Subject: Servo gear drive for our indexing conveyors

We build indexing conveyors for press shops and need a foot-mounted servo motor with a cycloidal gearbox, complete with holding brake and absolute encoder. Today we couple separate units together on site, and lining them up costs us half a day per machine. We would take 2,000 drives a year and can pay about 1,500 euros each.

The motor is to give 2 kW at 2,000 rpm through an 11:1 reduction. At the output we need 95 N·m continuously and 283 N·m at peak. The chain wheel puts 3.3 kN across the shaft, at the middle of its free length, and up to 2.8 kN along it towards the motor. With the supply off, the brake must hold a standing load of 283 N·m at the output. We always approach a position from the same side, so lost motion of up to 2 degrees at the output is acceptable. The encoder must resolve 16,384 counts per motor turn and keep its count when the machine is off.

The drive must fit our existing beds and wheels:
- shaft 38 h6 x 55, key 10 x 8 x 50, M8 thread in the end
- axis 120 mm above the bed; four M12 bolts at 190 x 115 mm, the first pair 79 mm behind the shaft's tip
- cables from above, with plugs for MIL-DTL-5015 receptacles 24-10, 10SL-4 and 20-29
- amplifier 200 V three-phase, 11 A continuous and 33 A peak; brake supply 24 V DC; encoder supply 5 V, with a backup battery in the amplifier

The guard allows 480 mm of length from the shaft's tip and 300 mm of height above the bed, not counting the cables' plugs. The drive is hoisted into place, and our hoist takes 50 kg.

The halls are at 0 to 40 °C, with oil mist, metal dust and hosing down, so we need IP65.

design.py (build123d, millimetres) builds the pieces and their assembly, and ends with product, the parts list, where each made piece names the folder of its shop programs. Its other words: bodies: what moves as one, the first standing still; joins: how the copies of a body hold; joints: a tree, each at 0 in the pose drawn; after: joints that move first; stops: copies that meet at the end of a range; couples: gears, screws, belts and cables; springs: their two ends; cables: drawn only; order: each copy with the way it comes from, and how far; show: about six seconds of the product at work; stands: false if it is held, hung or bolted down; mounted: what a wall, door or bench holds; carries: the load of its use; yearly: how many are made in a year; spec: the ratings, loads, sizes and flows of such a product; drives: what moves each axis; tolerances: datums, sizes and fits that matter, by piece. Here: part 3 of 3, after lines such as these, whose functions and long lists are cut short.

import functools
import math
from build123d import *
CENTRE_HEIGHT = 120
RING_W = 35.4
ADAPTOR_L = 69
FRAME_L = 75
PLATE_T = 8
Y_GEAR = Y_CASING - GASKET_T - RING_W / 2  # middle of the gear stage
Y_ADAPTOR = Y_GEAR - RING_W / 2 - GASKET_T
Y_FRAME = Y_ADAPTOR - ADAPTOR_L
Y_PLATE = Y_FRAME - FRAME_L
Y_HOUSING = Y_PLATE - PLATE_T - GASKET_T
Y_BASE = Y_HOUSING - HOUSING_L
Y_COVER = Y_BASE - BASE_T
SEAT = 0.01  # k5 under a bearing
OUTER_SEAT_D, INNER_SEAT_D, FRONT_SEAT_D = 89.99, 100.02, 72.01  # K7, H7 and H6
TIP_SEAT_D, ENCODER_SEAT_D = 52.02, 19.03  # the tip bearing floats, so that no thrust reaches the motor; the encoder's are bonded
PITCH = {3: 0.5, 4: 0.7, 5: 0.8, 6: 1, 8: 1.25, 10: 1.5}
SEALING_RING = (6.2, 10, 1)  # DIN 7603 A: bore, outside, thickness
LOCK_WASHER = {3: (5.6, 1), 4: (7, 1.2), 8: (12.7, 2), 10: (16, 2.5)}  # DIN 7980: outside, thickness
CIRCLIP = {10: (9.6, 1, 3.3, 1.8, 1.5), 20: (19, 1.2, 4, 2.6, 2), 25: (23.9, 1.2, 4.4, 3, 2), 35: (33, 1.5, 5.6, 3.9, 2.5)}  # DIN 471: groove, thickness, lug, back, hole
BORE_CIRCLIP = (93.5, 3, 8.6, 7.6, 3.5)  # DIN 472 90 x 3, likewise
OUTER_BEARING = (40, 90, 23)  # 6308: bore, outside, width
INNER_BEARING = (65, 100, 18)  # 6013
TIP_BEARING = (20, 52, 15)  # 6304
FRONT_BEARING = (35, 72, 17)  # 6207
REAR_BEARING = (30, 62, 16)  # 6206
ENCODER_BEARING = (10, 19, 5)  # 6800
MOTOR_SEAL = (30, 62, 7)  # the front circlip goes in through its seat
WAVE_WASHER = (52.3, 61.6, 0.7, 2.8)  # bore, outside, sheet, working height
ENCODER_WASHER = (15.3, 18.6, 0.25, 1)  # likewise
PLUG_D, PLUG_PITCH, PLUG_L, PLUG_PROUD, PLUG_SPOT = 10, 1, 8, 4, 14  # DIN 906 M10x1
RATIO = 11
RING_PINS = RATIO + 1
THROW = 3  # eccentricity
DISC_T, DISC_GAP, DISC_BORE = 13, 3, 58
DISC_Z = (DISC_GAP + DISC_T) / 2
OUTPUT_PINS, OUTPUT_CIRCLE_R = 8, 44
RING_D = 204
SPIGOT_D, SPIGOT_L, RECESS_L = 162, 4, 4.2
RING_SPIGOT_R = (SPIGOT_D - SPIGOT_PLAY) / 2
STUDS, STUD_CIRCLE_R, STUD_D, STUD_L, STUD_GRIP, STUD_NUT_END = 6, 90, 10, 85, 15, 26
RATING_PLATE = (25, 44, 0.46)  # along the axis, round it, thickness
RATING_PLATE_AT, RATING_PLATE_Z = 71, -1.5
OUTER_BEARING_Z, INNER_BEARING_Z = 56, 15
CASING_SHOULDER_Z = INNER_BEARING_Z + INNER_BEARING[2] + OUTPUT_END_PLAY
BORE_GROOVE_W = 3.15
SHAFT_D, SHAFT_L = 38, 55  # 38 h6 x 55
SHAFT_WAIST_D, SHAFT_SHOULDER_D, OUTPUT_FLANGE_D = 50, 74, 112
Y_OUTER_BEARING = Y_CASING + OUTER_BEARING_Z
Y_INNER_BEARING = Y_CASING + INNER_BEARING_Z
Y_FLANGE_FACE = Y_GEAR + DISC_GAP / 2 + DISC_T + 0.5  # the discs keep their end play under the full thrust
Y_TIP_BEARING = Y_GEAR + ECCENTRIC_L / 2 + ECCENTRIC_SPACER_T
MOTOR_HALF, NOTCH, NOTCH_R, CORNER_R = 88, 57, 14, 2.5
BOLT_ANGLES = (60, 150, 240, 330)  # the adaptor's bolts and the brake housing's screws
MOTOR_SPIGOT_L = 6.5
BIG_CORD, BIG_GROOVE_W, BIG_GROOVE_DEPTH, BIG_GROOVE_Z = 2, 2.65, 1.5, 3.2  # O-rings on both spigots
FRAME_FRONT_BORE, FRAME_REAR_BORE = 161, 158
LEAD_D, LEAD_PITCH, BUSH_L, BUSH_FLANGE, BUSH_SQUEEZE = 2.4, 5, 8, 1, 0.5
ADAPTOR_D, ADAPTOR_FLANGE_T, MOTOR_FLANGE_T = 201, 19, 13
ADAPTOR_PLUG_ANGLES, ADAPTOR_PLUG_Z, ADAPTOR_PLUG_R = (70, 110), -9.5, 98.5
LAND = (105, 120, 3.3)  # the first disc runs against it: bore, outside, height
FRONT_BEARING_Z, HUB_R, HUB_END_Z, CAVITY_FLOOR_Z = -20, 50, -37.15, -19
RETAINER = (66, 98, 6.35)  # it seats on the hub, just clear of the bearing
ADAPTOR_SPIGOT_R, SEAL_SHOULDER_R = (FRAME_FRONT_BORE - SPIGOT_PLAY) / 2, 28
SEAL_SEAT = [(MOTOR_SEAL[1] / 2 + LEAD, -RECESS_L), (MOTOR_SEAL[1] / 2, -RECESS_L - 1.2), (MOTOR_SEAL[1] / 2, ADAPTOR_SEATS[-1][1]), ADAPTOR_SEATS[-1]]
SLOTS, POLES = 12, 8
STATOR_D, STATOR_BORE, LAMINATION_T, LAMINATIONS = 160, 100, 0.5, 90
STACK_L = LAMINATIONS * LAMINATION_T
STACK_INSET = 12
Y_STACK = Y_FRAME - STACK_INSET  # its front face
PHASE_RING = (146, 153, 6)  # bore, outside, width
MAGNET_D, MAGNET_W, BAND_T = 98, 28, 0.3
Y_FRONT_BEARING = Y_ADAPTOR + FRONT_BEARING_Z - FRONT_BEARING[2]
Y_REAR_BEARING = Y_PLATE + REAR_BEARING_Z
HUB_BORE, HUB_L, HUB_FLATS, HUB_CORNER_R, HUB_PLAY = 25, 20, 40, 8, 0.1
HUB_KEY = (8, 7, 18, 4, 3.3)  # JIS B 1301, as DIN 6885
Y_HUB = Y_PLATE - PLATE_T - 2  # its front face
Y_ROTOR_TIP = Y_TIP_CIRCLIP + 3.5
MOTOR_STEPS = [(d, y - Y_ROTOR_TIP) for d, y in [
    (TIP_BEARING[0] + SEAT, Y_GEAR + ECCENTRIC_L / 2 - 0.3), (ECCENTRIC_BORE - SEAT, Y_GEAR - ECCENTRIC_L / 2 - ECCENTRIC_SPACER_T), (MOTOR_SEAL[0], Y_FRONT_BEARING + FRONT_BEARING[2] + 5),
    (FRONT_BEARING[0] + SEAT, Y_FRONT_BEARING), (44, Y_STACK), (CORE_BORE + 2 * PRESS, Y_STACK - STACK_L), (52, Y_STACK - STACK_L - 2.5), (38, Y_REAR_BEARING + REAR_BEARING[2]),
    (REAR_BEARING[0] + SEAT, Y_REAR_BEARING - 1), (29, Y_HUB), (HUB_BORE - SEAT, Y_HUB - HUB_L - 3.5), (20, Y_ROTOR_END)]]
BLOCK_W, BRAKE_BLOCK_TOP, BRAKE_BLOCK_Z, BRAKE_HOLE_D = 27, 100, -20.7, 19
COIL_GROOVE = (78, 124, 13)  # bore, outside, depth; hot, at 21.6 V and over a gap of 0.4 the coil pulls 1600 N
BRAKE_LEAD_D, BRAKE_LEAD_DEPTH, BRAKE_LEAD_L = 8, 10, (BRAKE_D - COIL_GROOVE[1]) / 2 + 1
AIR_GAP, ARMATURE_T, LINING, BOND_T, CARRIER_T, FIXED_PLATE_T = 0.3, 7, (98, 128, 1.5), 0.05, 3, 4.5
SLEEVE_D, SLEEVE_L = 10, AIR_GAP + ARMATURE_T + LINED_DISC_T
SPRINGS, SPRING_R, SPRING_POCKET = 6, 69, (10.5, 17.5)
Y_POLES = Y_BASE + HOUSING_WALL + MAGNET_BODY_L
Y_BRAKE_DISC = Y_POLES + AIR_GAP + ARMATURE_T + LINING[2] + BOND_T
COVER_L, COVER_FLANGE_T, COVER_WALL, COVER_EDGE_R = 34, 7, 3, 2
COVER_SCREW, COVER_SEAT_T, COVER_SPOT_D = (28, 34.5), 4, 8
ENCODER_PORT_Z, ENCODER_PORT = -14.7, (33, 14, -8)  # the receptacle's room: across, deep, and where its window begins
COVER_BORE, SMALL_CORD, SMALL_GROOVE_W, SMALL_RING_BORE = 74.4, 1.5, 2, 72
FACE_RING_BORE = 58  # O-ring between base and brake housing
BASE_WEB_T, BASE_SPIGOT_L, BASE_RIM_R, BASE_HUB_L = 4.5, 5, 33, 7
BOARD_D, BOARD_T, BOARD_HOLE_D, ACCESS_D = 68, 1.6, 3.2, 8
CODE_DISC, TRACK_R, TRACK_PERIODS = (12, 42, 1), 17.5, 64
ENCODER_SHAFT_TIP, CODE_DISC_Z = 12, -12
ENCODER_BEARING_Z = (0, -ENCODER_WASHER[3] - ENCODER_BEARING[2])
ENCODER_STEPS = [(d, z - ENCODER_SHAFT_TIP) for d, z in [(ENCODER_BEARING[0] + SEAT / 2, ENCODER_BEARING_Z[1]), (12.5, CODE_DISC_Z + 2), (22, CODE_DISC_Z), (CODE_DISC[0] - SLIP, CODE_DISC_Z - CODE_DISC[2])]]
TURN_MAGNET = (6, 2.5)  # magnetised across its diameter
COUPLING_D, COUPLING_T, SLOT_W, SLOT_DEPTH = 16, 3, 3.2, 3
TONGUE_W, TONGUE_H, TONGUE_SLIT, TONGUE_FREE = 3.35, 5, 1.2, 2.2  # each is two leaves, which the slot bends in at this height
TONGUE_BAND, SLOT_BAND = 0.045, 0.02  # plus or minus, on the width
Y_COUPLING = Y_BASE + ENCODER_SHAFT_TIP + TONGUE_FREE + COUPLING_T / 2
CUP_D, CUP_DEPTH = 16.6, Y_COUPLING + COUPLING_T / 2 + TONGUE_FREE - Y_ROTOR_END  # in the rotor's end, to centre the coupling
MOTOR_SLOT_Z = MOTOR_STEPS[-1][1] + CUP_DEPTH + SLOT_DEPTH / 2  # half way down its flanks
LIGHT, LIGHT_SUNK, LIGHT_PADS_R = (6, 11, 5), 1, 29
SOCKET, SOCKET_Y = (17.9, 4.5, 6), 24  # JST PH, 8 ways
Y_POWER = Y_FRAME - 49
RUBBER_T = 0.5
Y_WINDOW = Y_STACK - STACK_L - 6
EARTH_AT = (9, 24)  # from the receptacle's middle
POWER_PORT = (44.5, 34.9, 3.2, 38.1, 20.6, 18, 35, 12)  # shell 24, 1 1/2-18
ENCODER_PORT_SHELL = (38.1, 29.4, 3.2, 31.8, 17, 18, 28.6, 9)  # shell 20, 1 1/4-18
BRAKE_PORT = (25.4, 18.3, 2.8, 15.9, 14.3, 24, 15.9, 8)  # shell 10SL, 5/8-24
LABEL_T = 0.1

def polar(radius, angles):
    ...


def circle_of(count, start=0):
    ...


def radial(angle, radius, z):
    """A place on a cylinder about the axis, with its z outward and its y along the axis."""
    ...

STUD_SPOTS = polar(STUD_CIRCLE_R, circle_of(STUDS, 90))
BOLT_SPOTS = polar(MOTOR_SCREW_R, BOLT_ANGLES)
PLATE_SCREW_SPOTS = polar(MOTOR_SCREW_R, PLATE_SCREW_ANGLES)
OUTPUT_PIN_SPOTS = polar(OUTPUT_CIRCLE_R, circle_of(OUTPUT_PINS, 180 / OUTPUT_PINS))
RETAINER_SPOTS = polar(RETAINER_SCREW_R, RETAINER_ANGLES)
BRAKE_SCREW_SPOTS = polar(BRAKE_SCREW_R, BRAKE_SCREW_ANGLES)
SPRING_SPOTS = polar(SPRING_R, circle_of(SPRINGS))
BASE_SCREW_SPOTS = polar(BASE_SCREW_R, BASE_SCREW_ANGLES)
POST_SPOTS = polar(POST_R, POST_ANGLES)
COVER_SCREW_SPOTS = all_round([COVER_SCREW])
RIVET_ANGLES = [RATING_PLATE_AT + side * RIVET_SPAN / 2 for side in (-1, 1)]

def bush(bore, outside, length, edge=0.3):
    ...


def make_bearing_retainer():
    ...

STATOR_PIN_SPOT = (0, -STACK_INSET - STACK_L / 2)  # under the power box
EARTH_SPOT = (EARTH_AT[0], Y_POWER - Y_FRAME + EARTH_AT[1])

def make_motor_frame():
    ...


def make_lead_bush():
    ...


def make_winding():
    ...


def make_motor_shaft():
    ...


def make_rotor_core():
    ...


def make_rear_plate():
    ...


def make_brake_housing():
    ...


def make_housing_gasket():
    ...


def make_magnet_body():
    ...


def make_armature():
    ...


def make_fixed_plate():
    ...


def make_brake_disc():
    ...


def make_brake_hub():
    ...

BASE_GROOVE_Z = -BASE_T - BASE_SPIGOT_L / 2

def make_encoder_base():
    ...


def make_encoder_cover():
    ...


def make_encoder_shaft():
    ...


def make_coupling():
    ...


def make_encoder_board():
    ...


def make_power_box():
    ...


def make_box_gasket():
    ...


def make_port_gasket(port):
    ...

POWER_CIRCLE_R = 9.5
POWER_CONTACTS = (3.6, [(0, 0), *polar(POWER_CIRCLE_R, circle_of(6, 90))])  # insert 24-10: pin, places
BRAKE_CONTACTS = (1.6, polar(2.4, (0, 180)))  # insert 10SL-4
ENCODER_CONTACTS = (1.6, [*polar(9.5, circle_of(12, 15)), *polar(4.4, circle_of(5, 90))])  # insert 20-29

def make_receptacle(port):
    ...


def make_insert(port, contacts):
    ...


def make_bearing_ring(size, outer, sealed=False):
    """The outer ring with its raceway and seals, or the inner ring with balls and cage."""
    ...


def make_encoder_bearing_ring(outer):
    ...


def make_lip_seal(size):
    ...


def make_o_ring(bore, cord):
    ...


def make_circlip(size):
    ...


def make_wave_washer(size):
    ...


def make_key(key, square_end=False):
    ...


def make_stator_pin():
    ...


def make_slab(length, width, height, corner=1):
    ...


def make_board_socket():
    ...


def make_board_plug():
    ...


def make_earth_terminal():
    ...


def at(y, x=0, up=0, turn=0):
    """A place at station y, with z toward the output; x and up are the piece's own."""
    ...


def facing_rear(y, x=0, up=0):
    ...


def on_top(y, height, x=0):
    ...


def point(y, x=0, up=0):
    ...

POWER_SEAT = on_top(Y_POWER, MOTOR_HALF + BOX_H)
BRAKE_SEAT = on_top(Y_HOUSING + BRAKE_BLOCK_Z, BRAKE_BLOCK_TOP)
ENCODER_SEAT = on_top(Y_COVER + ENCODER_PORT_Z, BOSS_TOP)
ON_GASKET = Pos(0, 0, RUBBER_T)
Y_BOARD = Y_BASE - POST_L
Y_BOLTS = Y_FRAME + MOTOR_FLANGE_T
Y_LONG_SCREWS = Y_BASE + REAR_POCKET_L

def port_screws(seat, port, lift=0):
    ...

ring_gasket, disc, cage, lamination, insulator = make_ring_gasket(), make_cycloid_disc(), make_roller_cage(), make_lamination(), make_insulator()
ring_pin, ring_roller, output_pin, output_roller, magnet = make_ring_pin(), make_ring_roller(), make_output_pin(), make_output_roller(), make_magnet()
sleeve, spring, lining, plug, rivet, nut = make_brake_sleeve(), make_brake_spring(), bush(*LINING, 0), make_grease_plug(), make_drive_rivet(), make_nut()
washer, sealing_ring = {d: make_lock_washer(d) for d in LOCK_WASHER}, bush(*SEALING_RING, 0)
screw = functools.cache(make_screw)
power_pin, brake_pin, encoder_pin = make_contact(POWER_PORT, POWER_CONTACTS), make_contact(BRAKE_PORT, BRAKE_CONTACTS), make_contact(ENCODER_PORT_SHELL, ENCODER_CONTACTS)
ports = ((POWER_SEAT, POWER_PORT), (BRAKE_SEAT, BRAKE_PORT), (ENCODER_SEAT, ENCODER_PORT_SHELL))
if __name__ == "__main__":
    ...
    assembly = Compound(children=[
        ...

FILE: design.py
        *[at(Y_GEAR) * radial(a, RING_D / 2 + RATING_PLATE[2], RATING_PLATE_Z) * rivet for a in RIVET_ANGLES],  # Drive rivet
        at(Y_ADAPTOR + SEAL_SEAT[-1][1]) * make_lip_seal(MOTOR_SEAL),  # Motor seal-1
        at(Y_FRONT_BEARING) * make_bearing_ring(FRONT_BEARING, True, sealed=True),  # Front bearing outer ring-1
        at(Y_FRONT_BEARING) * make_bearing_ring(FRONT_BEARING, False),  # Front bearing inner ring-1
        at(Y_FRONT_BEARING + FRONT_BEARING[2]) * make_circlip(FRONT_BEARING[0]),  # Front circlip-1
        at(Y_ADAPTOR + HUB_END_Z - RETAINER[2]) * make_bearing_retainer(),  # Bearing retainer-1
        *[facing_rear(Y_ADAPTOR + HUB_END_Z - RETAINER[2], *p) * screw(5, 16, "socket") for p in RETAINER_SPOTS],  # Retainer screw
        at(Y_FRAME - BIG_GROOVE_Z) * make_o_ring(FRAME_FRONT_BORE - 2 * BIG_GROOVE_DEPTH, BIG_CORD),  # Front O-ring-1
        *[at(Y_BOLTS, *p) * washer[8] for p in BOLT_SPOTS],  # Lock washer M8
        *[at(Y_BOLTS + LOCK_WASHER[8][1], *p) * screw(8, 30, "hexagon") for p in BOLT_SPOTS],  # Motor bolt
        at(Y_FRAME) * make_motor_frame(),  # Motor frame-1
        *[at(Y_STACK - STACK_L + k * LAMINATION_T) * lamination for k in range(LAMINATIONS)],  # Stator lamination
        *[place * insulator for place in (at(Y_STACK), facing_rear(Y_STACK - STACK_L))],  # Stator insulator
        at(Y_STACK - STACK_L / 2) * make_winding(),  # Stator winding-1

        on_top(Y_FRAME + STATOR_PIN_SPOT[1], MOTOR_HALF) * Rot(0, 0, 90) * make_stator_pin(),  # Stator pin-1
        on_top(Y_WINDOW, MOTOR_HALF) * make_lead_bush(),  # Lead bush-1
        at(Y_ROTOR_TIP) * make_motor_shaft(),  # Motor shaft-1
        at(Y_STACK - STACK_L) * make_rotor_core(),  # Rotor core-1
        *[at(Y_STACK - STACK_L, turn=a) * magnet for a in circle_of(POLES)],  # Rotor magnet
        at(Y_STACK - STACK_L) * bush(MAGNET_D, MAGNET_D + 2 * BAND_T, STACK_L, 0),  # Rotor band-1
        at(Y_REAR_BEARING) * make_bearing_ring(REAR_BEARING, True, sealed=True),  # Rear bearing outer ring-1
        at(Y_REAR_BEARING) * make_bearing_ring(REAR_BEARING, False),  # Rear bearing inner ring-1
        at(Y_REAR_BEARING - WAVE_WASHER[3]) * make_wave_washer(WAVE_WASHER),  # Wave washer-1
        at(Y_PLATE) * make_rear_plate(),  # Rear plate-1
        at(Y_PLATE + BIG_GROOVE_Z) * make_o_ring(FRAME_REAR_BORE - 2 * BIG_GROOVE_DEPTH, BIG_CORD),  # Rear O-ring-1
        *[facing_rear(Y_PLATE - PLATE_T, *p) * washer[8] for p in PLATE_SCREW_SPOTS],  # Lock washer M8
        *[facing_rear(Y_PLATE - PLATE_T - LOCK_WASHER[8][1], *p) * screw(8, 25, "socket") for p in PLATE_SCREW_SPOTS],  # Plate screw
        at(Y_HUB) * make_brake_hub(),  # Brake hub-1
        on_top(Y_HUB - HUB_L / 2, HUB_BORE / 2 - HUB_KEY[3]) * make_key(HUB_KEY),  # Hub key-1
        at(Y_HUB - HUB_L - CIRCLIP[HUB_BORE][1]) * make_circlip(HUB_BORE),  # Hub circlip-1
        at(Y_POLES) * make_magnet_body(),  # Brake magnet body-1
        at(Y_POLES - COIL_GROOVE[2]) * bush(COIL_GROOVE[0] + 0.4, COIL_GROOVE[1] - 0.4, COIL_GROOVE[2] - 1, 1),  # Brake coil-1
        *[at(Y_POLES - SPRING_POCKET[1], *p) * spring for p in SPRING_SPOTS],  # Brake spring
        at(Y_POLES + AIR_GAP) * make_armature(),  # Brake armature-1
        at(Y_BRAKE_DISC) * make_brake_disc(),  # Brake disc-1
        *[at(y) * lining for y in (Y_BRAKE_DISC - BOND_T - LINING[2], Y_BRAKE_DISC + CARRIER_T + BOND_T)],  # Brake lining
        *[at(Y_POLES, *p) * sleeve for p in BRAKE_SCREW_SPOTS],  # Brake sleeve
        at(Y_POLES + SLEEVE_L) * make_fixed_plate(),  # Brake fixed plate-1
        *[at(Y_POLES + SLEEVE_L + FIXED_PLATE_T, *p) * screw(6, 25, "button") for p in BRAKE_SCREW_SPOTS],  # Sleeve screw
        at(Y_HOUSING) * make_housing_gasket(),  # Housing gasket-1
        at(Y_HOUSING) * make_brake_housing(),  # Brake housing-1
        *[facing_rear(Y_BASE, *p) * sealing_ring for p in BRAKE_SCREW_SPOTS],  # Sealing ring M6
        *[facing_rear(Y_BASE - SEALING_RING[2], *p) * screw(6, 16, "socket") for p in BRAKE_SCREW_SPOTS],  # Brake screw
        *[facing_rear(Y_LONG_SCREWS, *p) * washer[8] for p in BOLT_SPOTS],  # Lock washer M8
        *[facing_rear(Y_LONG_SCREWS - LOCK_WASHER[8][1], *p) * screw(8, 65, "socket") for p in BOLT_SPOTS],  # Housing screw
        at(Y_COUPLING) * make_coupling(),  # Encoder coupling-1
        at(Y_BASE) * make_encoder_base(),  # Encoder base-1
        at(Y_BASE - BIG_GROOVE_DEPTH / 2) * make_o_ring(FACE_RING_BORE, BIG_CORD),  # Base O-ring-1
        *[facing_rear(Y_BASE - BASE_WEB_T, *p) * screw(4, 10, "socket") for p in BASE_SCREW_SPOTS],  # Encoder screw
        *[at(Y_BASE + z) * make_encoder_bearing_ring(True) for z in ENCODER_BEARING_Z],  # Encoder bearing outer ring
        *[at(Y_BASE + z) * make_encoder_bearing_ring(False) for z in ENCODER_BEARING_Z],  # Encoder bearing inner ring
        at(Y_BASE - ENCODER_WASHER[3]) * make_wave_washer(ENCODER_WASHER),  # Encoder wave washer-1
        at(Y_BASE + ENCODER_SHAFT_TIP) * make_encoder_shaft(),  # Encoder shaft-1
        at(Y_BASE + ENCODER_BEARING[2]) * make_circlip(ENCODER_BEARING[0]),  # Encoder circlip-1
        at(Y_BASE + CODE_DISC_Z - CODE_DISC[2]) * bush(*CODE_DISC, 0),  # Encoder code disc-1
        at(Y_BASE + ENCODER_SHAFT_TIP + ENCODER_STEPS[-1][1]) * bush(0, *TURN_MAGNET, 0.2),  # Turn magnet-1
        facing_rear(Y_BASE - BASE_WEB_T + LIGHT_SUNK, TRACK_R) * make_slab(*LIGHT),  # Encoder light-1
        facing_rear(Y_BOARD) * make_encoder_board(),  # Encoder board-1
        *[facing_rear(Y_BOARD - BOARD_T, *p) * screw(3, 8, "pan") for p in POST_SPOTS],  # Board screw
        facing_rear(Y_BOARD - BOARD_T, up=SOCKET_Y) * make_board_socket(),  # Board socket-1
        facing_rear(Y_BOARD - BOARD_T - 1.5, up=SOCKET_Y) * make_board_plug(),  # Board plug-1
        at(Y_BASE + BASE_GROOVE_Z) * make_o_ring(SMALL_RING_BORE, SMALL_CORD),  # Cover O-ring-1
        at(Y_COVER) * make_encoder_cover(),  # Encoder cover-1
        *[facing_rear(Y_COVER - COVER_SEAT_T, *p) * screw(4, 10, "socket") for p in COVER_SCREW_SPOTS],  # Encoder screw
        on_top(Y_FRAME + EARTH_SPOT[1], MOTOR_HALF, EARTH_SPOT[0]) * make_earth_terminal(),  # Earth terminal-1
        on_top(Y_FRAME + EARTH_SPOT[1], MOTOR_HALF + 0.8, EARTH_SPOT[0]) * washer[4],  # Lock washer M4-1
        on_top(Y_FRAME + EARTH_SPOT[1], MOTOR_HALF + 0.8 + LOCK_WASHER[4][1], EARTH_SPOT[0]) * screw(4, 8, "socket"),  # Earth screw-1
        on_top(Y_POWER, MOTOR_HALF) * make_box_gasket(),  # Box gasket-1
        on_top(Y_POWER, MOTOR_HALF) * make_power_box(),  # Power box-1
        POWER_SEAT * make_port_gasket(POWER_PORT),  # Power gasket-1
        POWER_SEAT * ON_GASKET * make_receptacle(POWER_PORT),  # Power receptacle-1
        POWER_SEAT * ON_GASKET * make_insert(POWER_PORT, POWER_CONTACTS),  # Power insert-1
        *[POWER_SEAT * ON_GASKET * Pos(p) * power_pin for p in POWER_CONTACTS[1]],  # Power contact
        BRAKE_SEAT * make_port_gasket(BRAKE_PORT),  # Brake gasket-1
        BRAKE_SEAT * ON_GASKET * make_receptacle(BRAKE_PORT),  # Brake receptacle-1
        BRAKE_SEAT * ON_GASKET * make_insert(BRAKE_PORT, BRAKE_CONTACTS),  # Brake insert-1
        *[BRAKE_SEAT * ON_GASKET * Pos(p) * brake_pin for p in BRAKE_CONTACTS[1]],  # Brake contact
        ENCODER_SEAT * make_port_gasket(ENCODER_PORT_SHELL),  # Encoder gasket-1
        ENCODER_SEAT * ON_GASKET * make_receptacle(ENCODER_PORT_SHELL),  # Encoder receptacle-1
        ENCODER_SEAT * ON_GASKET * make_insert(ENCODER_PORT_SHELL, ENCODER_CONTACTS),  # Encoder insert-1
        *[ENCODER_SEAT * ON_GASKET * Pos(p) * encoder_pin for p in ENCODER_CONTACTS[1]],  # Encoder contact
        *[place * washer[3] for seat, port in ports for place in port_screws(seat, port)],  # Lock washer M3
        *[place * screw(3, 40, "pan") for place in port_screws(*ports[0], LOCK_WASHER[3][1])],  # Box screw
        *[place * screw(3, 10, "pan") for seat, port in ports[1:] for place in port_screws(seat, port, LOCK_WASHER[3][1])],  # Receptacle screw
        at(Y_FRAME) * radial(0, MOTOR_HALF, -43) * make_slab(27, 31, LABEL_T, 2),  # Motor label-1
        facing_rear(Y_COVER - COVER_L, up=18.5) * make_slab(40, 13, LABEL_T),  # Approval label-1
        facing_rear(Y_COVER - COVER_L, up=0) * make_slab(20, 18, LABEL_T),  # Encoder label-1
    ])

PAINT = "#2b2d31 paint"


def made(name, material, finish, **more):
    return {name: {"folder": name.lower().replace(" ", "_"), "material": material, "finish": finish, **more}}


def bought(name, what, finish=None, material=None, grams=None, **more):
    entry = {"bought": what, "finish": finish, "material": material, "grams": grams, **more}
    return {name: {k: v for k, v in entry.items() if v is not None}}


def bearing(name, number, size, grams):
    what = "deep groove ball bearing {}, {} x {} x {}".format(number, *size)
    return {**bought(f"{name} outer ring", what, "bright steel", "bearing steel 100Cr6", round(0.65 * grams)), **bought(f"{name} inner ring", what, "bright steel", "bearing steel 100Cr6", round(0.35 * grams))}


def receptacle(name, what, grams, pin_grams, finish):
    return {**bought(f"{name} receptacle", what, finish, "aluminium", round(0.6 * grams)), **bought(f"{name} insert", what, "black rubber", "rubber, neoprene", round(0.4 * grams)),
            **bought(f"{name} contact", what, "silver", "brass", pin_grams),
            **bought(f"{name} gasket", f"flange gasket for {what.split(',')[0]}", "black rubber", "rubber NBR", 1)}


def band(place, size, position=0.02):
    return {"at": list(place), "size": size, "position": position, "ra": 1.6}


def level(place, within):
    return {"at": list(place), "place": within}


def held(datums, *features):
    return {"general": "ISO 2768-mK", "datums": [list(p) for p in datums], "features": list(features)}


def male(d, start, end, pitch=None):
    return [{"male": True, "d": d, "pitch": pitch or PITCH[d], "from": [0, 0, start], "to": [0, 0, end]}]


def copies(name, count, first=1):
    return [f"{name}-{k}" for k in range(first, first + count)]


def one(*names):
    return [f"{name}-1" for name in names]


def joined(many, other, how):
    return [[copy, other, how] for copy in many]


FRONT, REAR, TOP = [0, 1, 0], [0, -1, 0], [0, 0, 1]


def put(what, way=None, travel=None, **more):
    step = {"put": what if isinstance(what, list) else [what if what[0] == "@" or what[-1].isdigit() and "-" in what[-3:] else f"{what}-1"], **more}
    return {**step, "from": way, "travel": travel} if way else step


def rings(name, k=1):
    return [f"{name} outer ring-{k}", f"{name} inner ring-{k}"]


def outward(angle):
    x, up = polar(1, (angle,))[0]
    return [-x, 0, up]


def port_steps(name, contacts, first_washer, screws):
    return [put(f"{name} gasket", TOP, 10), put(one(f"{name} receptacle", f"{name} insert") + copies(f"{name} contact", len(contacts[1])), TOP, 40), put(copies("Lock washer M3", 4, first_washer), TOP, 25), put(screws, TOP, 45)]


def lead(d, finish, *way):
    return {"d": d, "finish": finish, "through": [["frame", p, direction] for p, direction in way]}


DOWN, RIGHT, LEFT = [0, 0, -1], [1, 0, 0], [-1, 0, 0]
CUPS = {name: seat.position.Z - CENTRE_HEIGHT + RUBBER_T - port[7] - 3 for name, seat, port in (("power", POWER_SEAT, POWER_PORT), ("brake", BRAKE_SEAT, BRAKE_PORT), ("encoder", ENCODER_SEAT, ENCODER_PORT_SHELL))}
LOOP_Y, LOOP_UP, BEND_R = 17, 96, 3 * LEAD_D


def in_box(x, y, up):
    return point(Y_POWER + y, -x, up)


def phase_lead(k, colour, *home):
    """Up through the bush, round a loop in the box's bay, and back to its contact; the loop lets the receptacle lift off."""
    x, y, r = (1 - k) * LEAD_PITCH, Y_WINDOW - Y_POWER, BEND_R + k * (LEAD_D + 0.2)
    cup = polar(POWER_CIRCLE_R, (30 - 60 * k,))[0]
    return lead(LEAD_D, colour, (in_box(x, y, PHASE_RING[1] / 2 - 0.3), TOP), (in_box(x, y, MOTOR_HALF + BUSH_FLANGE), TOP), (in_box(x - 1, y + BEND_R, LOOP_UP), FRONT), (in_box(-r, LOOP_Y, LOOP_UP), FRONT),
                (in_box(0, LOOP_Y + r, LOOP_UP), RIGHT), (in_box(r, LOOP_Y, LOOP_UP), REAR), *home, (in_box(*cup, CUPS["power"]), TOP))


def brake_lead(side):
    """Out along the hollow over the magnet body and back, then down to the coil."""
    y, hole, out, back = Y_HOUSING + BRAKE_BLOCK_Z, Y_POLES - BRAKE_LEAD_DEPTH, [-side, 0, 0], [side, 0, 0]
    return lead(1.8, "blue plastic", (point(y, 2.4 * side, CUPS["brake"]), DOWN), (point(y, 10 * side, 80.5), out), (point(y, 22 * side, 79.5), out), (point((y + hole) / 2, 27.5 * side, 79), REAR),
                (point(hole, 22 * side, 79.5), back), (point(hole, 7 * side, 81), back), (point(hole, 1.3 * side, 75), DOWN), (point(hole, 1.3 * side, COIL_GROOVE[1] / 2), DOWN))


def encoder_lead(k, colour, contact):
    """Down the cover's floor and up again to the plug: the cover comes off far enough to reach it."""
    (x, y), pin, floor = ENCODER_CONTACTS[1][contact], 2 * k - 7, Y_COVER - COVER_L + COVER_WALL
    return lead(1, colour, (point(Y_COVER + ENCODER_PORT_Z + y, -x, CUPS["encoder"]), DOWN), (point(floor + 6, 1.6 * k - 4.8, 33), [0, -0.4, -1]), (point(floor + 2, pin, 18), DOWN), (point(floor + 2, pin, -14), DOWN),
                (point(floor + 5.5, pin, -17.5), FRONT), (point(floor + 9, pin, -14), TOP), (point(floor + 9, pin, SOCKET_Y - 5), TOP), (point(Y_BOARD - BOARD_T - 8, pin, SOCKET_Y), FRONT))


LAMINATION_COPIES = copies("Stator lamination", LAMINATIONS)
EFFICIENCY = 0.9

product = {
    "name": "Servo gear drive: 2 kW brake motor with cycloidal reducer 11:1",
    "yearly": 2000,
    "pieces": {
        **made("Casing", "cast iron", PAINT), **made("Ring housing", "cast iron", PAINT),
        **made("Adaptor", "cast iron", PAINT, threads=[{"male": False, "d": STUD_D, "pitch": PITCH[STUD_D], "from": [*p, 0], "to": [*p, -ADAPTOR_FLANGE_T]} for p in STUD_SPOTS]),
        **made("Output shaft", "alloy steel 42CrMo4", "bright steel"), **made("Seal collar", "steel C45", "bright steel"),
        **made("Cycloid disc", "bearing steel 100Cr6", "bright steel"), **made("Eccentric", "bearing steel 100Cr6", "bright steel"), **made("Disc spacer", "cast iron", "grey steel"),
        **made("Ring pin", "bearing steel 100Cr6", "bright steel"), **made("Ring roller", "bearing steel 100Cr6", "bright steel"),
        **made("Output pin", "bearing steel 100Cr6", "bright steel"), **made("Output roller", "bearing steel 100Cr6", "bright steel"),
        **made("Inner spacer", "steel C45", "bright steel"), **made("Outer spacer", "steel C45", "bright steel"),
        **made("Ring gasket", "card", "dark grey card"),  # NBR-bonded aramid fibre sheet, oil- and waterproof, as is the housing gasket
        **made("Rating plate", "aluminium 5052-H32", "aluminium"), **made("Bearing retainer", "mild steel S235", "zinc steel"),
        **made("Motor frame", "aluminium 6063-T6", PAINT), **made("Stator lamination", "electrical steel M400-50A", "grey steel"), **made("Stator insulator", "PBT-GF30 V0", "cream plastic"),
        **made("Motor shaft", "steel C45", "bright steel"), **made("Rotor core", "steel C45", "bright steel"),
        **made("Rear plate", "aluminium A380", PAINT), **made("Brake housing", "aluminium A380", PAINT), **made("Housing gasket", "card", "black card"),
        **made("Brake magnet body", "mild steel S235", "zinc steel"), **made("Brake armature", "mild steel S235", "blackened steel"), **made("Brake fixed plate", "mild steel S235", "blackened steel"),
        **made("Brake disc", "mild steel S235", "zinc steel"), **made("Brake hub", "steel C45", "blackened steel"), **made("Brake sleeve", "free-cutting steel 11SMnPb30", "zinc steel"),
        **made("Brake spring", "spring steel", "blackened steel"),
        **made("Encoder base", "aluminium A380", PAINT), **made("Encoder cover", "aluminium A380", PAINT), **made("Encoder shaft", "stainless steel 303", "stainless steel"),
        **made("Encoder coupling", "PPS-GF40", "black plastic"), **made("Encoder board", "FR4", "green"),
        **made("Power box", "aluminium A380", PAINT), **made("Box gasket", "rubber NBR", "black rubber"), **made("Lead bush", "silicone", "grey silicone"),
        **bought("Stator winding", "servo motor stator winding, 2 kW, 9.55 N m at 2000 rpm, 200 V, 11 A: 12 coils of class F enamelled wire in star, with slot liners", "copper", "copper", 1250),
        **bought("Rotor magnet", "loaf magnet with bevelled edges, neodymium N38UH, 45 x 28 x 6, R49", "nickel", "neodymium", 41),  # magnetised once the band is on
        **bought("Rotor band", "resin-glass banding tape 0.3 mm", "cream", "glass fibre", 8),
        **bought("Brake coil", "potted coil 24 V DC 34 W, class F, for a 43 N m spring-applied brake", "copper", "copper, potted", 460),
        **bought("Brake lining", "friction lining ring 128 x 98 x 1.5, static friction 0.4 or more, for a 43 N m brake", "dark brown", "moulded friction material", 15),
        **bought("Encoder code disc", f"encoder code disc, chrome on glass, 42 x 12 x 1, sine track of {TRACK_PERIODS} periods, read to 16384 counts", "clear", "glass", 4),
        **bought("Encoder light", "infrared LED with collimating lens, 850 nm, 20 mA", "black plastic", "PC", 0.5),
        **bought("Turn magnet", "disc magnet 6 x 2.5, N35SH, magnetised across its diameter", "nickel", "neodymium", 0.5),
        **bought("Board socket", "JST PH board socket B8B-PH-K, 8 ways, 2 A", "white plastic", "PA6", 0.4), **bought("Board plug", "JST PH plug PHR-8, 8 ways, 2 A", "white plastic", "PA6", 0.4),
        **bought("Earth terminal", "crimp ring terminal M4, 1.5-2.5 mm2", "tin", "copper, tinned", 0.74),
        **receptacle("Power", "box receptacle MS3102A24-10P, 7 pins, 500 V, 46 A", 55, 3, "#2f312e paint"),
        **receptacle("Brake", "box receptacle MS3102A10SL-4P, 2 pins, 13 A", 10, 0.4, "#3d4030 paint"),
        **receptacle("Encoder", "box receptacle MS3102A20-29P, 17 pins, 13 A", 35, 0.45, "#2f312e paint"),
        **bearing("Outer bearing", "6308 C3", OUTER_BEARING, 630), **bearing("Inner bearing", "6013 C3", INNER_BEARING, 440), **bearing("Tip bearing", "6304 C3", TIP_BEARING, 140),
        **bearing("Front bearing", "6207-2RS C3", FRONT_BEARING, 290), **bearing("Rear bearing", "6206-2RS C3", REAR_BEARING, 200),
        **bearing("Encoder bearing", "6800-2RS", ENCODER_BEARING, 5),  # their four lips keep the brake's dust from the code disc
        **bought("Eccentric roller bearing", "cylindrical roller and cage assembly 44 x 58 x 14.4", "bright steel", "bearing steel 100Cr6", 70),
        **bought("Output seal", "rotary shaft seal 65 x 90 x 13, type A, nbr", "black rubber", "rubber NBR", 65),
        **bought("Motor seal", "rotary shaft seal 30 x 62 x 7, type A, fkm", "brown rubber", "rubber FKM", 30),
        **bought("Front O-ring", "ORING 158x2", material="rubber NBR"), **bought("Rear O-ring", "ORING 155x2", material="rubber NBR"), **bought("Cover O-ring", "ORING 72x1.5", material="rubber NBR"),
        **bought("Base O-ring", "ORING 58x2", material="rubber NBR"),
        **bought("Wave washer", "wave spring washer for bearing 6206, 61.6 x 52.3 x 0.7, 120 N", "bright steel", "spring steel", 4.6),
        **bought("Encoder wave washer", "wave spring washer for bearing 626, 18.6 x 15.3 x 0.25, 25 N", "bright steel", "spring steel", 0.2),
        **bought("Tip shim", "shim ring 20 x 28 x 0.5, steel, DIN 988", "bright steel", "steel", 1.2),
        **bought("Casing circlip", "bore circlip DIN 472 90 x 3, groove 93.5 x 3.15", "blackened spring steel", "spring steel", 39),
        **bought("Front circlip", "shaft circlip DIN 471 35 x 1.5, groove 33 x 1.6", "blackened spring steel", "spring steel", 4),
        **bought("Hub circlip", "shaft circlip DIN 471 25 x 1.2, groove 23.9 x 1.3", "blackened spring steel", "spring steel", 1.9),
        **bought("Tip circlip", "shaft circlip DIN 471 20 x 1.2, groove 19 x 1.3", "blackened spring steel", "spring steel", 1.3),
        **bought("Encoder circlip", "shaft circlip DIN 471 10 x 1, groove 9.6 x 1.1", "blackened spring steel", "spring steel", 0.3),
        **bought("Output key", "sunk key JIS B 1301, 10 x 8 x 50, one end round", "bright steel", "steel C45", 32),
        **bought("Eccentric key", "sunk key JIS B 1301, 6 x 6 x 28, both ends round", "bright steel", "steel C45", 7.5),
        **bought("Hub key", "sunk key JIS B 1301, 8 x 7 x 18, both ends round", "bright steel", "steel C45", 7),
        **bought("Stud", "stud bolt JIS B 1173 M10 x 70, metal end 15, class 8.8", "blackened steel", "steel 8.8", 47, threads=male(STUD_D, 0, -STUD_GRIP) + male(STUD_D, STUD_NUT_END - STUD_L, -STUD_L)),
        **bought("Stud nut", "ISO4032 M10", "dark grey steel"),
        **{k: v for name, d in (("Stud washer", 10), ("Lock washer M8", 8), ("Lock washer M4", 4), ("Lock washer M3", 3)) for k, v in
           bought(name, "spring lock washer M{0}, DIN 7980, square section, {0}.1 x {1} x {2}".format(d, *LOCK_WASHER[d]), "blackened steel", "spring steel", round(0.002 * d**3, 1)).items()},
        **bought("Sealing ring M6", "flat sealing ring DIN 7603 6 x 10 x 1, aluminium, for M6", PAINT, "aluminium", 0.1),
        **bought("Stator pin", "slotted spring pin ISO 8752 3 x 12, heavy duty, 6.32 kN", "oiled spring steel", "spring steel", 0.393, flexible=True),
        # The retainer, sleeve, brake, encoder and board screws have no lock washer, and go in with medium thread lock.
        **bought("Motor bolt", "ISO4017 M8x30", PAINT), **bought("Plate screw", "ISO4762 M8x25", PAINT), **bought("Housing screw", "ISO4762 M8x65", PAINT), **bought("Brake screw", "ISO4762 M6x16", PAINT),
        **bought("Retainer screw", "ISO4762 M5x16", "blackened steel"), **bought("Sleeve screw", "ISO7380 M6x25", "blackened steel"),
        **bought("Encoder screw", "ISO4762 M4x10", "blackened steel"), **bought("Earth screw", "ISO4762 M4x8"),
        **bought("Board screw", "ISO7045 M3x8"), **bought("Box screw", "cross-recessed pan head screw JIS B 1111 M3 x 40", "dark grey steel", "steel 4.8", 2.4, threads=male(3, -15, -40)),
        **bought("Receptacle screw", "ISO7045 M3x10", "dark grey steel"),
        **bought("Grease plug", "taper screw plug DIN906 M10x1, steel, hexagon socket 5", PAINT, "mild steel S235", 3.9, threads=[{**male(PLUG_D, 0, -PLUG_L, PLUG_PITCH)[0], "taper": "1:16"}]),
        **bought("Eyebolt", "eye bolt JIS B 1168 M8, 80 kg", PAINT, "forged steel C15E", 30, threads=male(8, -13, 0)),
        **bought("Drive rivet", "round head grooved pin ISO 8746 2 x 5", "brass", "brass", 0.2),
        **bought("Motor label", "self-adhesive film label 27 x 31", "white plastic", "PET", 0.1), **bought("Approval label", "self-adhesive film label 40 x 13", "white plastic", "PET", 0.1),
        **bought("Encoder label", "self-adhesive film label 20 x 18", "white plastic", "PET", 0.1),
    },
    "bodies": {
        "frame": one("Casing"),
        "output": one("Output shaft", "Output key", "Seal collar", "Outer bearing inner ring", "Inner bearing inner ring", "Tip bearing outer ring") + copies("Output pin", OUTPUT_PINS) + copies("Output roller", OUTPUT_PINS),
        "rotor": one("Motor shaft", "Rotor core", "Rotor band", "Front bearing inner ring", "Front circlip", "Rear bearing inner ring", "Eccentric", "Eccentric key", "Inner spacer", "Outer spacer",
                     "Tip bearing inner ring", "Tip shim", "Tip circlip", "Brake hub", "Hub key", "Hub circlip", "Brake disc", "Encoder coupling", "Encoder shaft", "Encoder circlip", "Encoder code disc", "Turn magnet")
        + copies("Rotor magnet", POLES) + copies("Eccentric roller bearing", 2) + copies("Brake lining", 2) + copies("Encoder bearing inner ring", 2),
        "rear disc": ["Cycloid disc-1"],
        "front disc": ["Cycloid disc-2"],
        "armature": one("Brake armature"),
    },
    "joints": [
        {"name": "output", "type": "hinge", "on": "frame", "moves": "output", "at": point(Y_OUTER_BEARING), "axis": FRONT, "after": {"brake": AIR_GAP}},
        {"name": "rotor", "type": "hinge", "on": "frame", "moves": "rotor", "at": point(Y_FRONT_BEARING), "axis": FRONT},
        {"name": "rear disc", "type": "hinge", "on": "rotor", "moves": "rear disc", "at": point(Y_GEAR - DISC_Z, THROW), "axis": FRONT},
        {"name": "front disc", "type": "hinge", "on": "rotor", "moves": "front disc", "at": point(Y_GEAR + DISC_Z, -THROW), "axis": FRONT},
        {"name": "brake", "type": "slide", "on": "frame", "moves": "armature", "at": point(Y_POLES + AIR_GAP), "axis": REAR, "range": [0, AIR_GAP]},
    ],
    "stops": [{"joint": "brake", "at": 0, "between": one("Brake armature", "Brake lining")}, {"joint": "brake", "at": AIR_GAP, "between": one("Brake armature", "Brake magnet body")}],
    "couples": [
        {"follows": "rotor", "drive": "output", "ratio": -RATIO, "between": ["Cycloid disc-1", "Output roller-4"]},
        {"follows": "rear disc", "drive": "output", "ratio": RING_PINS, "between": ["Cycloid disc-1", "Output roller-4"]},
        {"follows": "front disc", "drive": "output", "ratio": RING_PINS, "between": ["Cycloid disc-2", "Output roller-1"]},
    ],
    "springs": [{"copy": copy, "from": ["frame", point(Y_POLES - SPRING_POCKET[1], *p)], "to": ["armature", point(Y_POLES + AIR_GAP, *p)]} for copy, p in zip(copies("Brake spring", SPRINGS), SPRING_SPOTS)],
    "drives": [{"joint": "output", "by": one("Stator winding", "Rotor core"), "rated": round(9.55 * RATIO * EFFICIENCY), "peak": round(28.6 * RATIO * EFFICIENCY), "speed": round(2000 * 6 / RATIO), "brake": True}],
    "joins": [
        *joined(one("Outer bearing outer ring", "Output seal"), "Casing-1", "press"), ["Casing circlip-1", "Casing-1", "snap"],
        *joined(one("Outer bearing inner ring", "Inner bearing inner ring", "Seal collar", "Output key") + copies("Output pin", OUTPUT_PINS), "Output shaft-1", "press"),
        *joined(one("Rotor core", "Front bearing inner ring", "Rear bearing inner ring", "Tip bearing inner ring"), "Motor shaft-1", "press"),
        *joined(one("Front circlip", "Tip circlip", "Hub circlip"), "Motor shaft-1", "snap"),
        *joined(copies("Rotor magnet", POLES), "Rotor core-1", "glue"), *joined(copies("Rotor magnet", POLES), "Rotor band-1", "glue"),
        ["Motor seal-1", "Adaptor-1", "press"], *joined(copies("Drive rivet", 2), "Ring housing-1", "press"),
        *joined(LAMINATION_COPIES + one("Stator pin", "Lead bush"), "Motor frame-1", "press"),
        *[[a, b, "glue"] for a, b in zip(LAMINATION_COPIES, LAMINATION_COPIES[1:])],  # the strip's bonding varnish makes the stack one piece as it leaves the die; the dip bonds insulators and winding
        ["Stator insulator-1", LAMINATION_COPIES[-1], "glue"], ["Stator insulator-2", LAMINATION_COPIES[0], "glue"], *joined(copies("Stator insulator", 2), "Stator winding-1", "glue"),
        ["Brake coil-1", "Brake magnet body-1", "glue"], *joined(copies("Brake lining", 2), "Brake disc-1", "glue"),
        *joined(copies("Encoder bearing outer ring", 2), "Encoder base-1", "glue"), *joined(copies("Encoder bearing inner ring", 2), "Encoder shaft-1", "press"),
        ["Encoder circlip-1", "Encoder shaft-1", "snap"], *joined(one("Encoder code disc", "Turn magnet"), "Encoder shaft-1", "glue"), ["Encoder light-1", "Encoder base-1", "glue"],
        ["Board socket-1", "Encoder board-1", "solder"], ["Board plug-1", "Board socket-1", "press"],
        *[join for name, contacts in (("Power", POWER_CONTACTS), ("Brake", BRAKE_CONTACTS), ("Encoder", ENCODER_CONTACTS))
          for join in [*joined(copies(f"{name} contact", len(contacts[1])), f"{name} insert-1", "press"), [f"{name} insert-1", f"{name} receptacle-1", "glue"]]],
        ["Motor label-1", "Motor frame-1", "glue"], *joined(one("Approval label", "Encoder label"), "Encoder cover-1", "glue"),
    ],
    # Rails, all from the cabinet, whose stop button opens the main contactor and the brake's supply:
    # 200 V three-phase from the servo amplifier, which trips on overload, 11 A rated and 33 A peak: power receptacle A, B, C to the winding, D to the earth screw, in 2 mm2 ETFE;
    # 24 V DC, 1.4 A, from the brake relay with its varistor: brake receptacle A, B to the coil, in 0.75 mm2;
    # 5 V, 0.1 A, the 3.6 V battery, the data pair and the shield from the amplifier: encoder receptacle S, R, F, G, C, D, N to the board's plug; the board feeds the light.
    "cables": [
        phase_lead(0, "red plastic"), phase_lead(1, "white plastic", (in_box(10.8, 4, LOOP_UP), REAR)),
        phase_lead(2, "black plastic", (in_box(13, -2, LOOP_UP), REAR), (in_box(6, -POWER_CIRCLE_R, LOOP_UP + 1.5), LEFT)),
        lead(LEAD_D, "green plastic", (in_box(*polar(POWER_CIRCLE_R, (210,))[0], CUPS["power"]), DOWN), (in_box(0, -2, MOTOR_HALF + 3), RIGHT), (in_box(11, 11, MOTOR_HALF + 2), FRONT),
             (in_box(11.8 - EARTH_AT[0], EARTH_AT[1], MOTOR_HALF + 2), LEFT)),
        brake_lead(1), brake_lead(-1),
        *[encoder_lead(k, *wire) for k, wire in enumerate((("red pvc", 14), ("black pvc", 13), ("blue pvc", 7), ("white pvc", 8), ("orange pvc", 12), ("grey pvc", 9), ("green pvc", 16)))],
        *[lead(0.8, colour, (point(Y_BASE - BASE_WEB_T - 2, TRACK_R + LIGHT[0] / 2, side * 1.25), [-1, 0, 0]), (point(Y_BASE - 11, LIGHT_PADS_R, side * 1.8), REAR), (point(Y_BOARD, LIGHT_PADS_R, side * 1.8), REAR))
          for side, colour in ((1, "red pvc"), (-1, "black pvc"))],
    ],
    # The gear stage and the output bearings are packed with grease before the casing goes on; it is not drawn
    "order": [
        put("Adaptor"), put(rings("Front bearing"), REAR, 60), put("Bearing retainer", REAR, 40), put(copies("Retainer screw", 3), REAR, 45),
        {"group": "rotor", "steps": [
            put("Motor shaft"), put("Rotor core", FRONT, 190), *[put(f"Rotor magnet-{k + 1}", outward(a), 20) for k, a in enumerate(circle_of(POLES))], put("Rotor band", in_place="wound"),
            put(rings("Rear bearing"), REAR, 60)]},
        put("@rotor", REAR, 135), put("Front circlip", FRONT, 80), put("Front O-ring", REAR, 130),  # a sleeve through the seal's seat backs the inner ring while the rotor is pressed in
        {"group": "stator", "steps": [
            put(LAMINATION_COPIES[0]), *[put(copy, FRONT, 5) for copy in LAMINATION_COPIES[1:]], put("Stator insulator-1", FRONT, 15), put("Stator insulator-2", REAR, 15), put("Stator winding", in_place="wound"),
            put("Motor frame", REAR, 80), put("Stator pin", TOP, 14), put("Lead bush", TOP, 12)]},
        put("@stator", REAR, 125),
        *[step for k, a in enumerate(BOLT_ANGLES, 1) for step in (
            {"group": f"bolt {k}", "steps": [put(f"Motor bolt-{k}"), put(f"Lock washer M8-{k}", REAR, 32)]}, put(f"@bolt {k}", path=[[0, 28.3, 0], [40 * v for v in outward(a)]]))],
        {"group": "rear plate", "steps": [put("Rear plate"), put("Rear O-ring", FRONT, 20), put("Wave washer", FRONT, 25)]},
        put("@rear plate", REAR, 60), put(copies("Lock washer M8", 2, 5), REAR, 10), put(copies("Plate screw", 2), REAR, 30),
        put("Hub key", TOP, 10), put("Brake hub", REAR, 35), put("Hub circlip", REAR, 15), put("Housing gasket", REAR, 40),
        {"group": "brake", "steps": [
            put("Brake magnet body"), put("Brake coil", FRONT, 20), put(copies("Brake spring", SPRINGS), FRONT, 20), put("Brake armature", FRONT, 10), put(copies("Brake sleeve", 3), FRONT, 15),
            {"group": "lined disc", "steps": [put("Brake disc"), put("Brake lining-1", REAR, 5), put("Brake lining-2", FRONT, 5)]}, put("@lined disc", FRONT, 15),
            put("Brake fixed plate", FRONT, 10), put(copies("Sleeve screw", 3), FRONT, 30), put("Brake housing", REAR, 50), put(copies("Sealing ring M6", 3), REAR, 10), put(copies("Brake screw", 3), REAR, 20),
            *port_steps("Brake", BRAKE_CONTACTS, 5, copies("Receptacle screw", 4))]},
        put("@brake", REAR, 50),  # freed by 24 V at its receptacle: the hub's cone centres the disc, and the rotor is turned until the square drops in
        put(copies("Lock washer M8", 4, 7), REAR, 15), put(copies("Housing screw", 4), REAR, 70), put("Encoder coupling", REAR, 30),
        {"group": "encoder", "steps": [
            put("Encoder base"), put(rings("Encoder bearing", 1), REAR, 25), put("Encoder wave washer", REAR, 20),
            {"group": "encoder spindle", "steps": [put("Encoder shaft"), put(rings("Encoder bearing", 2), FRONT, 20)]},  # the shaft's flange lies on the anvil
            put("@encoder spindle", REAR, 30), put("Encoder circlip", FRONT, 10),  # a sleeve through the base's pilot backs the front bearing's inner ring
            put("Encoder light", REAR, 15), put("Turn magnet", REAR, 10), put("Encoder code disc", REAR, 10), put("Cover O-ring", REAR, 10), put("Base O-ring", FRONT, 15),
            {"group": "board", "steps": [put("Encoder board"), put("Board socket", REAR, 10)]}, put("@board", REAR, 10), put(copies("Board screw", 3), REAR, 12)]},

        put("@encoder", REAR, 20), put(copies("Encoder screw", 3), REAR, 30),  # calibrated as a unit; once it is on, it is taught the angle of the poles
        put("Board plug", REAR, 10), put("Encoder cover", REAR, 40), put(copies("Encoder screw", 4, 4), REAR, 40),
        put("Earth terminal", TOP, 10), put("Lock washer M4", TOP, 10), put("Earth screw", TOP, 12), put("Box gasket", TOP, 10), put("Power box", TOP, 10),
        *port_steps("Power", POWER_CONTACTS, 1, copies("Box screw", 4)), *port_steps("Encoder", ENCODER_CONTACTS, 9, copies("Receptacle screw", 4, 5)),
        put("Motor seal", FRONT, 70), put(copies("Stud", STUDS), FRONT, 20), put("Ring gasket-1", FRONT, 75),
        {"group": "ring", "steps": [put("Ring housing"), *[put(f"Ring roller-{k + 1}", outward(a + 180), 30) for k, a in enumerate(circle_of(RING_PINS))], put(copies("Ring pin", RING_PINS), FRONT, 45)]},
        put("@ring", FRONT, 80), put("Inner spacer", FRONT, 60), put("Eccentric key", TOP, 10), put("Cycloid disc-1", FRONT, 60),
        {"group": "eccentric", "steps": [put("Eccentric"), put("Eccentric roller bearing-1", REAR, 20), put("Eccentric roller bearing-2", FRONT, 20)]},
        put("@eccentric", FRONT, 60), put("Outer spacer", FRONT, 25), put(rings("Tip bearing"), FRONT, 25), put("Tip shim", FRONT, 10), put("Tip circlip", FRONT, 10), put("Disc spacer", FRONT, 45), put("Cycloid disc-2", FRONT, 45),
        put("Ring gasket-2", FRONT, 40),
        {"group": "output", "steps": [
            put("Casing"), put("Casing circlip", FRONT, 45),
            {"group": "shaft", "steps": [
                put("Output shaft"),
                *[step for k in range(1, OUTPUT_PINS + 1) for step in ({"group": f"pin {k}", "steps": [put(f"Output pin-{k}"), put(f"Output roller-{k}", FRONT, 50)]}, put(f"@pin {k}", REAR, 20))],
                put(rings("Inner bearing"), FRONT, 145)]},
            put("@shaft", REAR, 295), put(rings("Outer bearing"), FRONT, 105), put("Seal collar", FRONT, 80), put("Output seal", FRONT, 80)]},
        put("@output", FRONT, 175), put(copies("Stud washer", STUDS), FRONT, 25), put(copies("Stud nut", STUDS), FRONT, 25),
        *[put(f"Grease plug-{k + 1}", outward(a), 12) for k, a in enumerate((0, *ADAPTOR_PLUG_ANGLES))],
        put("Rating plate", outward(RATING_PLATE_AT), 10), *[put(f"Drive rivet-{k + 1}", outward(a), 10) for k, a in enumerate(RIVET_ANGLES)],
        put("Eyebolt", TOP, 20), put("Output key", TOP, 10), put("Motor label", outward(0), 5), put(one("Approval label", "Encoder label"), REAR, 5),
    ],
    "show": [{"move": {"brake": AIR_GAP}, "seconds": 0.3}, {"move": {"output": 360}, "seconds": 3}, {"move": {"output": 180}, "seconds": 1.3}, {"move": {"output": 0}, "seconds": 1.3}, {"move": {"brake": 0}, "seconds": 0.3}],
    "tolerances": {
        "Output shaft": held([(INNER_BEARING[0] / 2 + 2.5, 0, Y_INNER_BEARING), ((INNER_BEARING[0] + SEAT) / 2, 0, Y_INNER_BEARING + INNER_BEARING[2] / 2)],
                             {**band((SHAFT_D / 2, 0, -SHAFT_L / 2), "h6"), "ra": 0.8}, band((TIP_SEAT_D / 2, 0, Y_TIP_BEARING + TIP_BEARING[2] / 2), "JS6", 0.01),
                             level((SHAFT_WAIST_D / 2 - 2.5, 0, Y_OUTER_BEARING), 0.05), level((OUTPUT_FLANGE_D / 2 - 3, 0, Y_FLANGE_FACE), 0.05)),
        "Casing": held([(STUD_CIRCLE_R, 0, 0), (SPIGOT_D / 2, 0, RECESS_L / 2)], band((SPIGOT_D / 2, 0, RECESS_L / 2), "JS6"),
                       band((OUTER_SEAT_D / 2, 0, OUTER_BEARING_Z + OUTER_BEARING[2] / 2), "JS7"), band((INNER_SEAT_D / 2, 0, INNER_BEARING_Z + INNER_BEARING[2] / 2), "JS7"),
                       level((INNER_SEAT_D / 2 - 2, 0, CASING_SHOULDER_Z), 0.05), level((BORE_CIRCLIP[0] / 2 - 0.8, 0, OUTER_BEARING_Z - BORE_GROOVE_W), 0.05)),
        "Ring housing": held([(STUD_CIRCLE_R, 0, -RING_W / 2), (RING_SPIGOT_R, 0, -RING_W / 2 - SPIGOT_L / 2)], level((STUD_CIRCLE_R, 0, RING_W / 2), 0.05),
                             *[band((RING_SPIGOT_R, 0, side * (RING_W + SPIGOT_L) / 2), "js5", 0.01) for side in (1, -1)]),
        "Adaptor": held([(STUD_CIRCLE_R, 0, 0), (SPIGOT_D / 2, 0, -RECESS_L / 2)], band((SPIGOT_D / 2, 0, -RECESS_L / 2), "JS6", 0.03), level((LAND[1] / 2 - 3, 0, LAND[2]), 0.05),
                        band((FRONT_SEAT_D / 2, 0, FRONT_BEARING_Z - FRONT_BEARING[2] / 2), "JS6", 0.03), band((ADAPTOR_SPIGOT_R, 0, -ADAPTOR_L - 1), "js6", 0.03)),
        "Motor frame": held([(MOTOR_HALF - 3, 0, 0), (FRAME_FRONT_BORE / 2, 0, -MOTOR_SPIGOT_L / 2)], band((FRAME_FRONT_BORE / 2, 0, -MOTOR_SPIGOT_L / 2), "JS6"),
                            band((STATOR_D / 2, 0, -STACK_INSET - 5), "JS7"), band((FRAME_REAR_BORE / 2, 0, MOTOR_SPIGOT_L / 2 - FRAME_L), "JS7")),
        "Cycloid disc": held([(DISC_BORE / 2 + 5, 0, -DISC_T / 2), (DISC_BORE / 2, 0, 0)], *[band((*p, 0), "H6") for p in OUTPUT_PIN_SPOTS]),
        "Brake sleeve": held([(SLEEVE_D / 2 - 0.8, 0, 0)], level((SLEEVE_D / 2 - 0.8, 0, SLEEVE_L), 0.03)),
        "Brake armature": held([(LINING[0] / 2, 0, 0)], level((LINING[0] / 2, 0, ARMATURE_T), 0.03)),
        # Each tongue and slot is held across its flanks, so that the leaves always press and are never overbent.
        "Encoder coupling": held([(COUPLING_D / 4, COUPLING_D / 4, COUPLING_T / 2), (0, TONGUE_W / 2, TONGUE_H / 2), (TONGUE_W / 2, 0, -TONGUE_H / 2)],
                                 *[level(p, TONGUE_BAND) for p in ((0, -TONGUE_W / 2, TONGUE_H / 2), (-TONGUE_W / 2, 0, -TONGUE_H / 2))]),
        "Motor shaft": held([(MOTOR_SEAL[0] / 2 - 2, 0, MOTOR_STEPS[1][1]), (MOTOR_STEPS[3][0] / 2, 0, MOTOR_STEPS[3][1] + FRONT_BEARING[2] / 2), (CUP_D / 2 - 2, SLOT_W / 2, MOTOR_SLOT_Z)],
                            level((CUP_D / 2 - 2, -SLOT_W / 2, MOTOR_SLOT_Z), SLOT_BAND)),
        "Encoder shaft": held([(CODE_DISC[0] / 2 + 2, 0, ENCODER_STEPS[2][1]), (ENCODER_STEPS[0][0] / 2, 0, ENCODER_STEPS[0][1] + ENCODER_BEARING[2] / 2), (SLOT_W / 2, 0, -SLOT_DEPTH / 2)],
                              level((-SLOT_W / 2, 0, -SLOT_DEPTH / 2), SLOT_BAND)),
    },
    "stands": False,
    "mounted": one("Casing"),
    "carries": [{"on": one("Output shaft"), "newtons": 3300}],
    "spec": {"size": [232, 430, 264], "grams": 45000, "volts": 200, "watts": 2000, "ip": 65,
             "loads": [{"joint": "output", "newton_metres": 283}, {"on": "Output shaft-1", "newtons": 2800, "way": REAR}]},
}
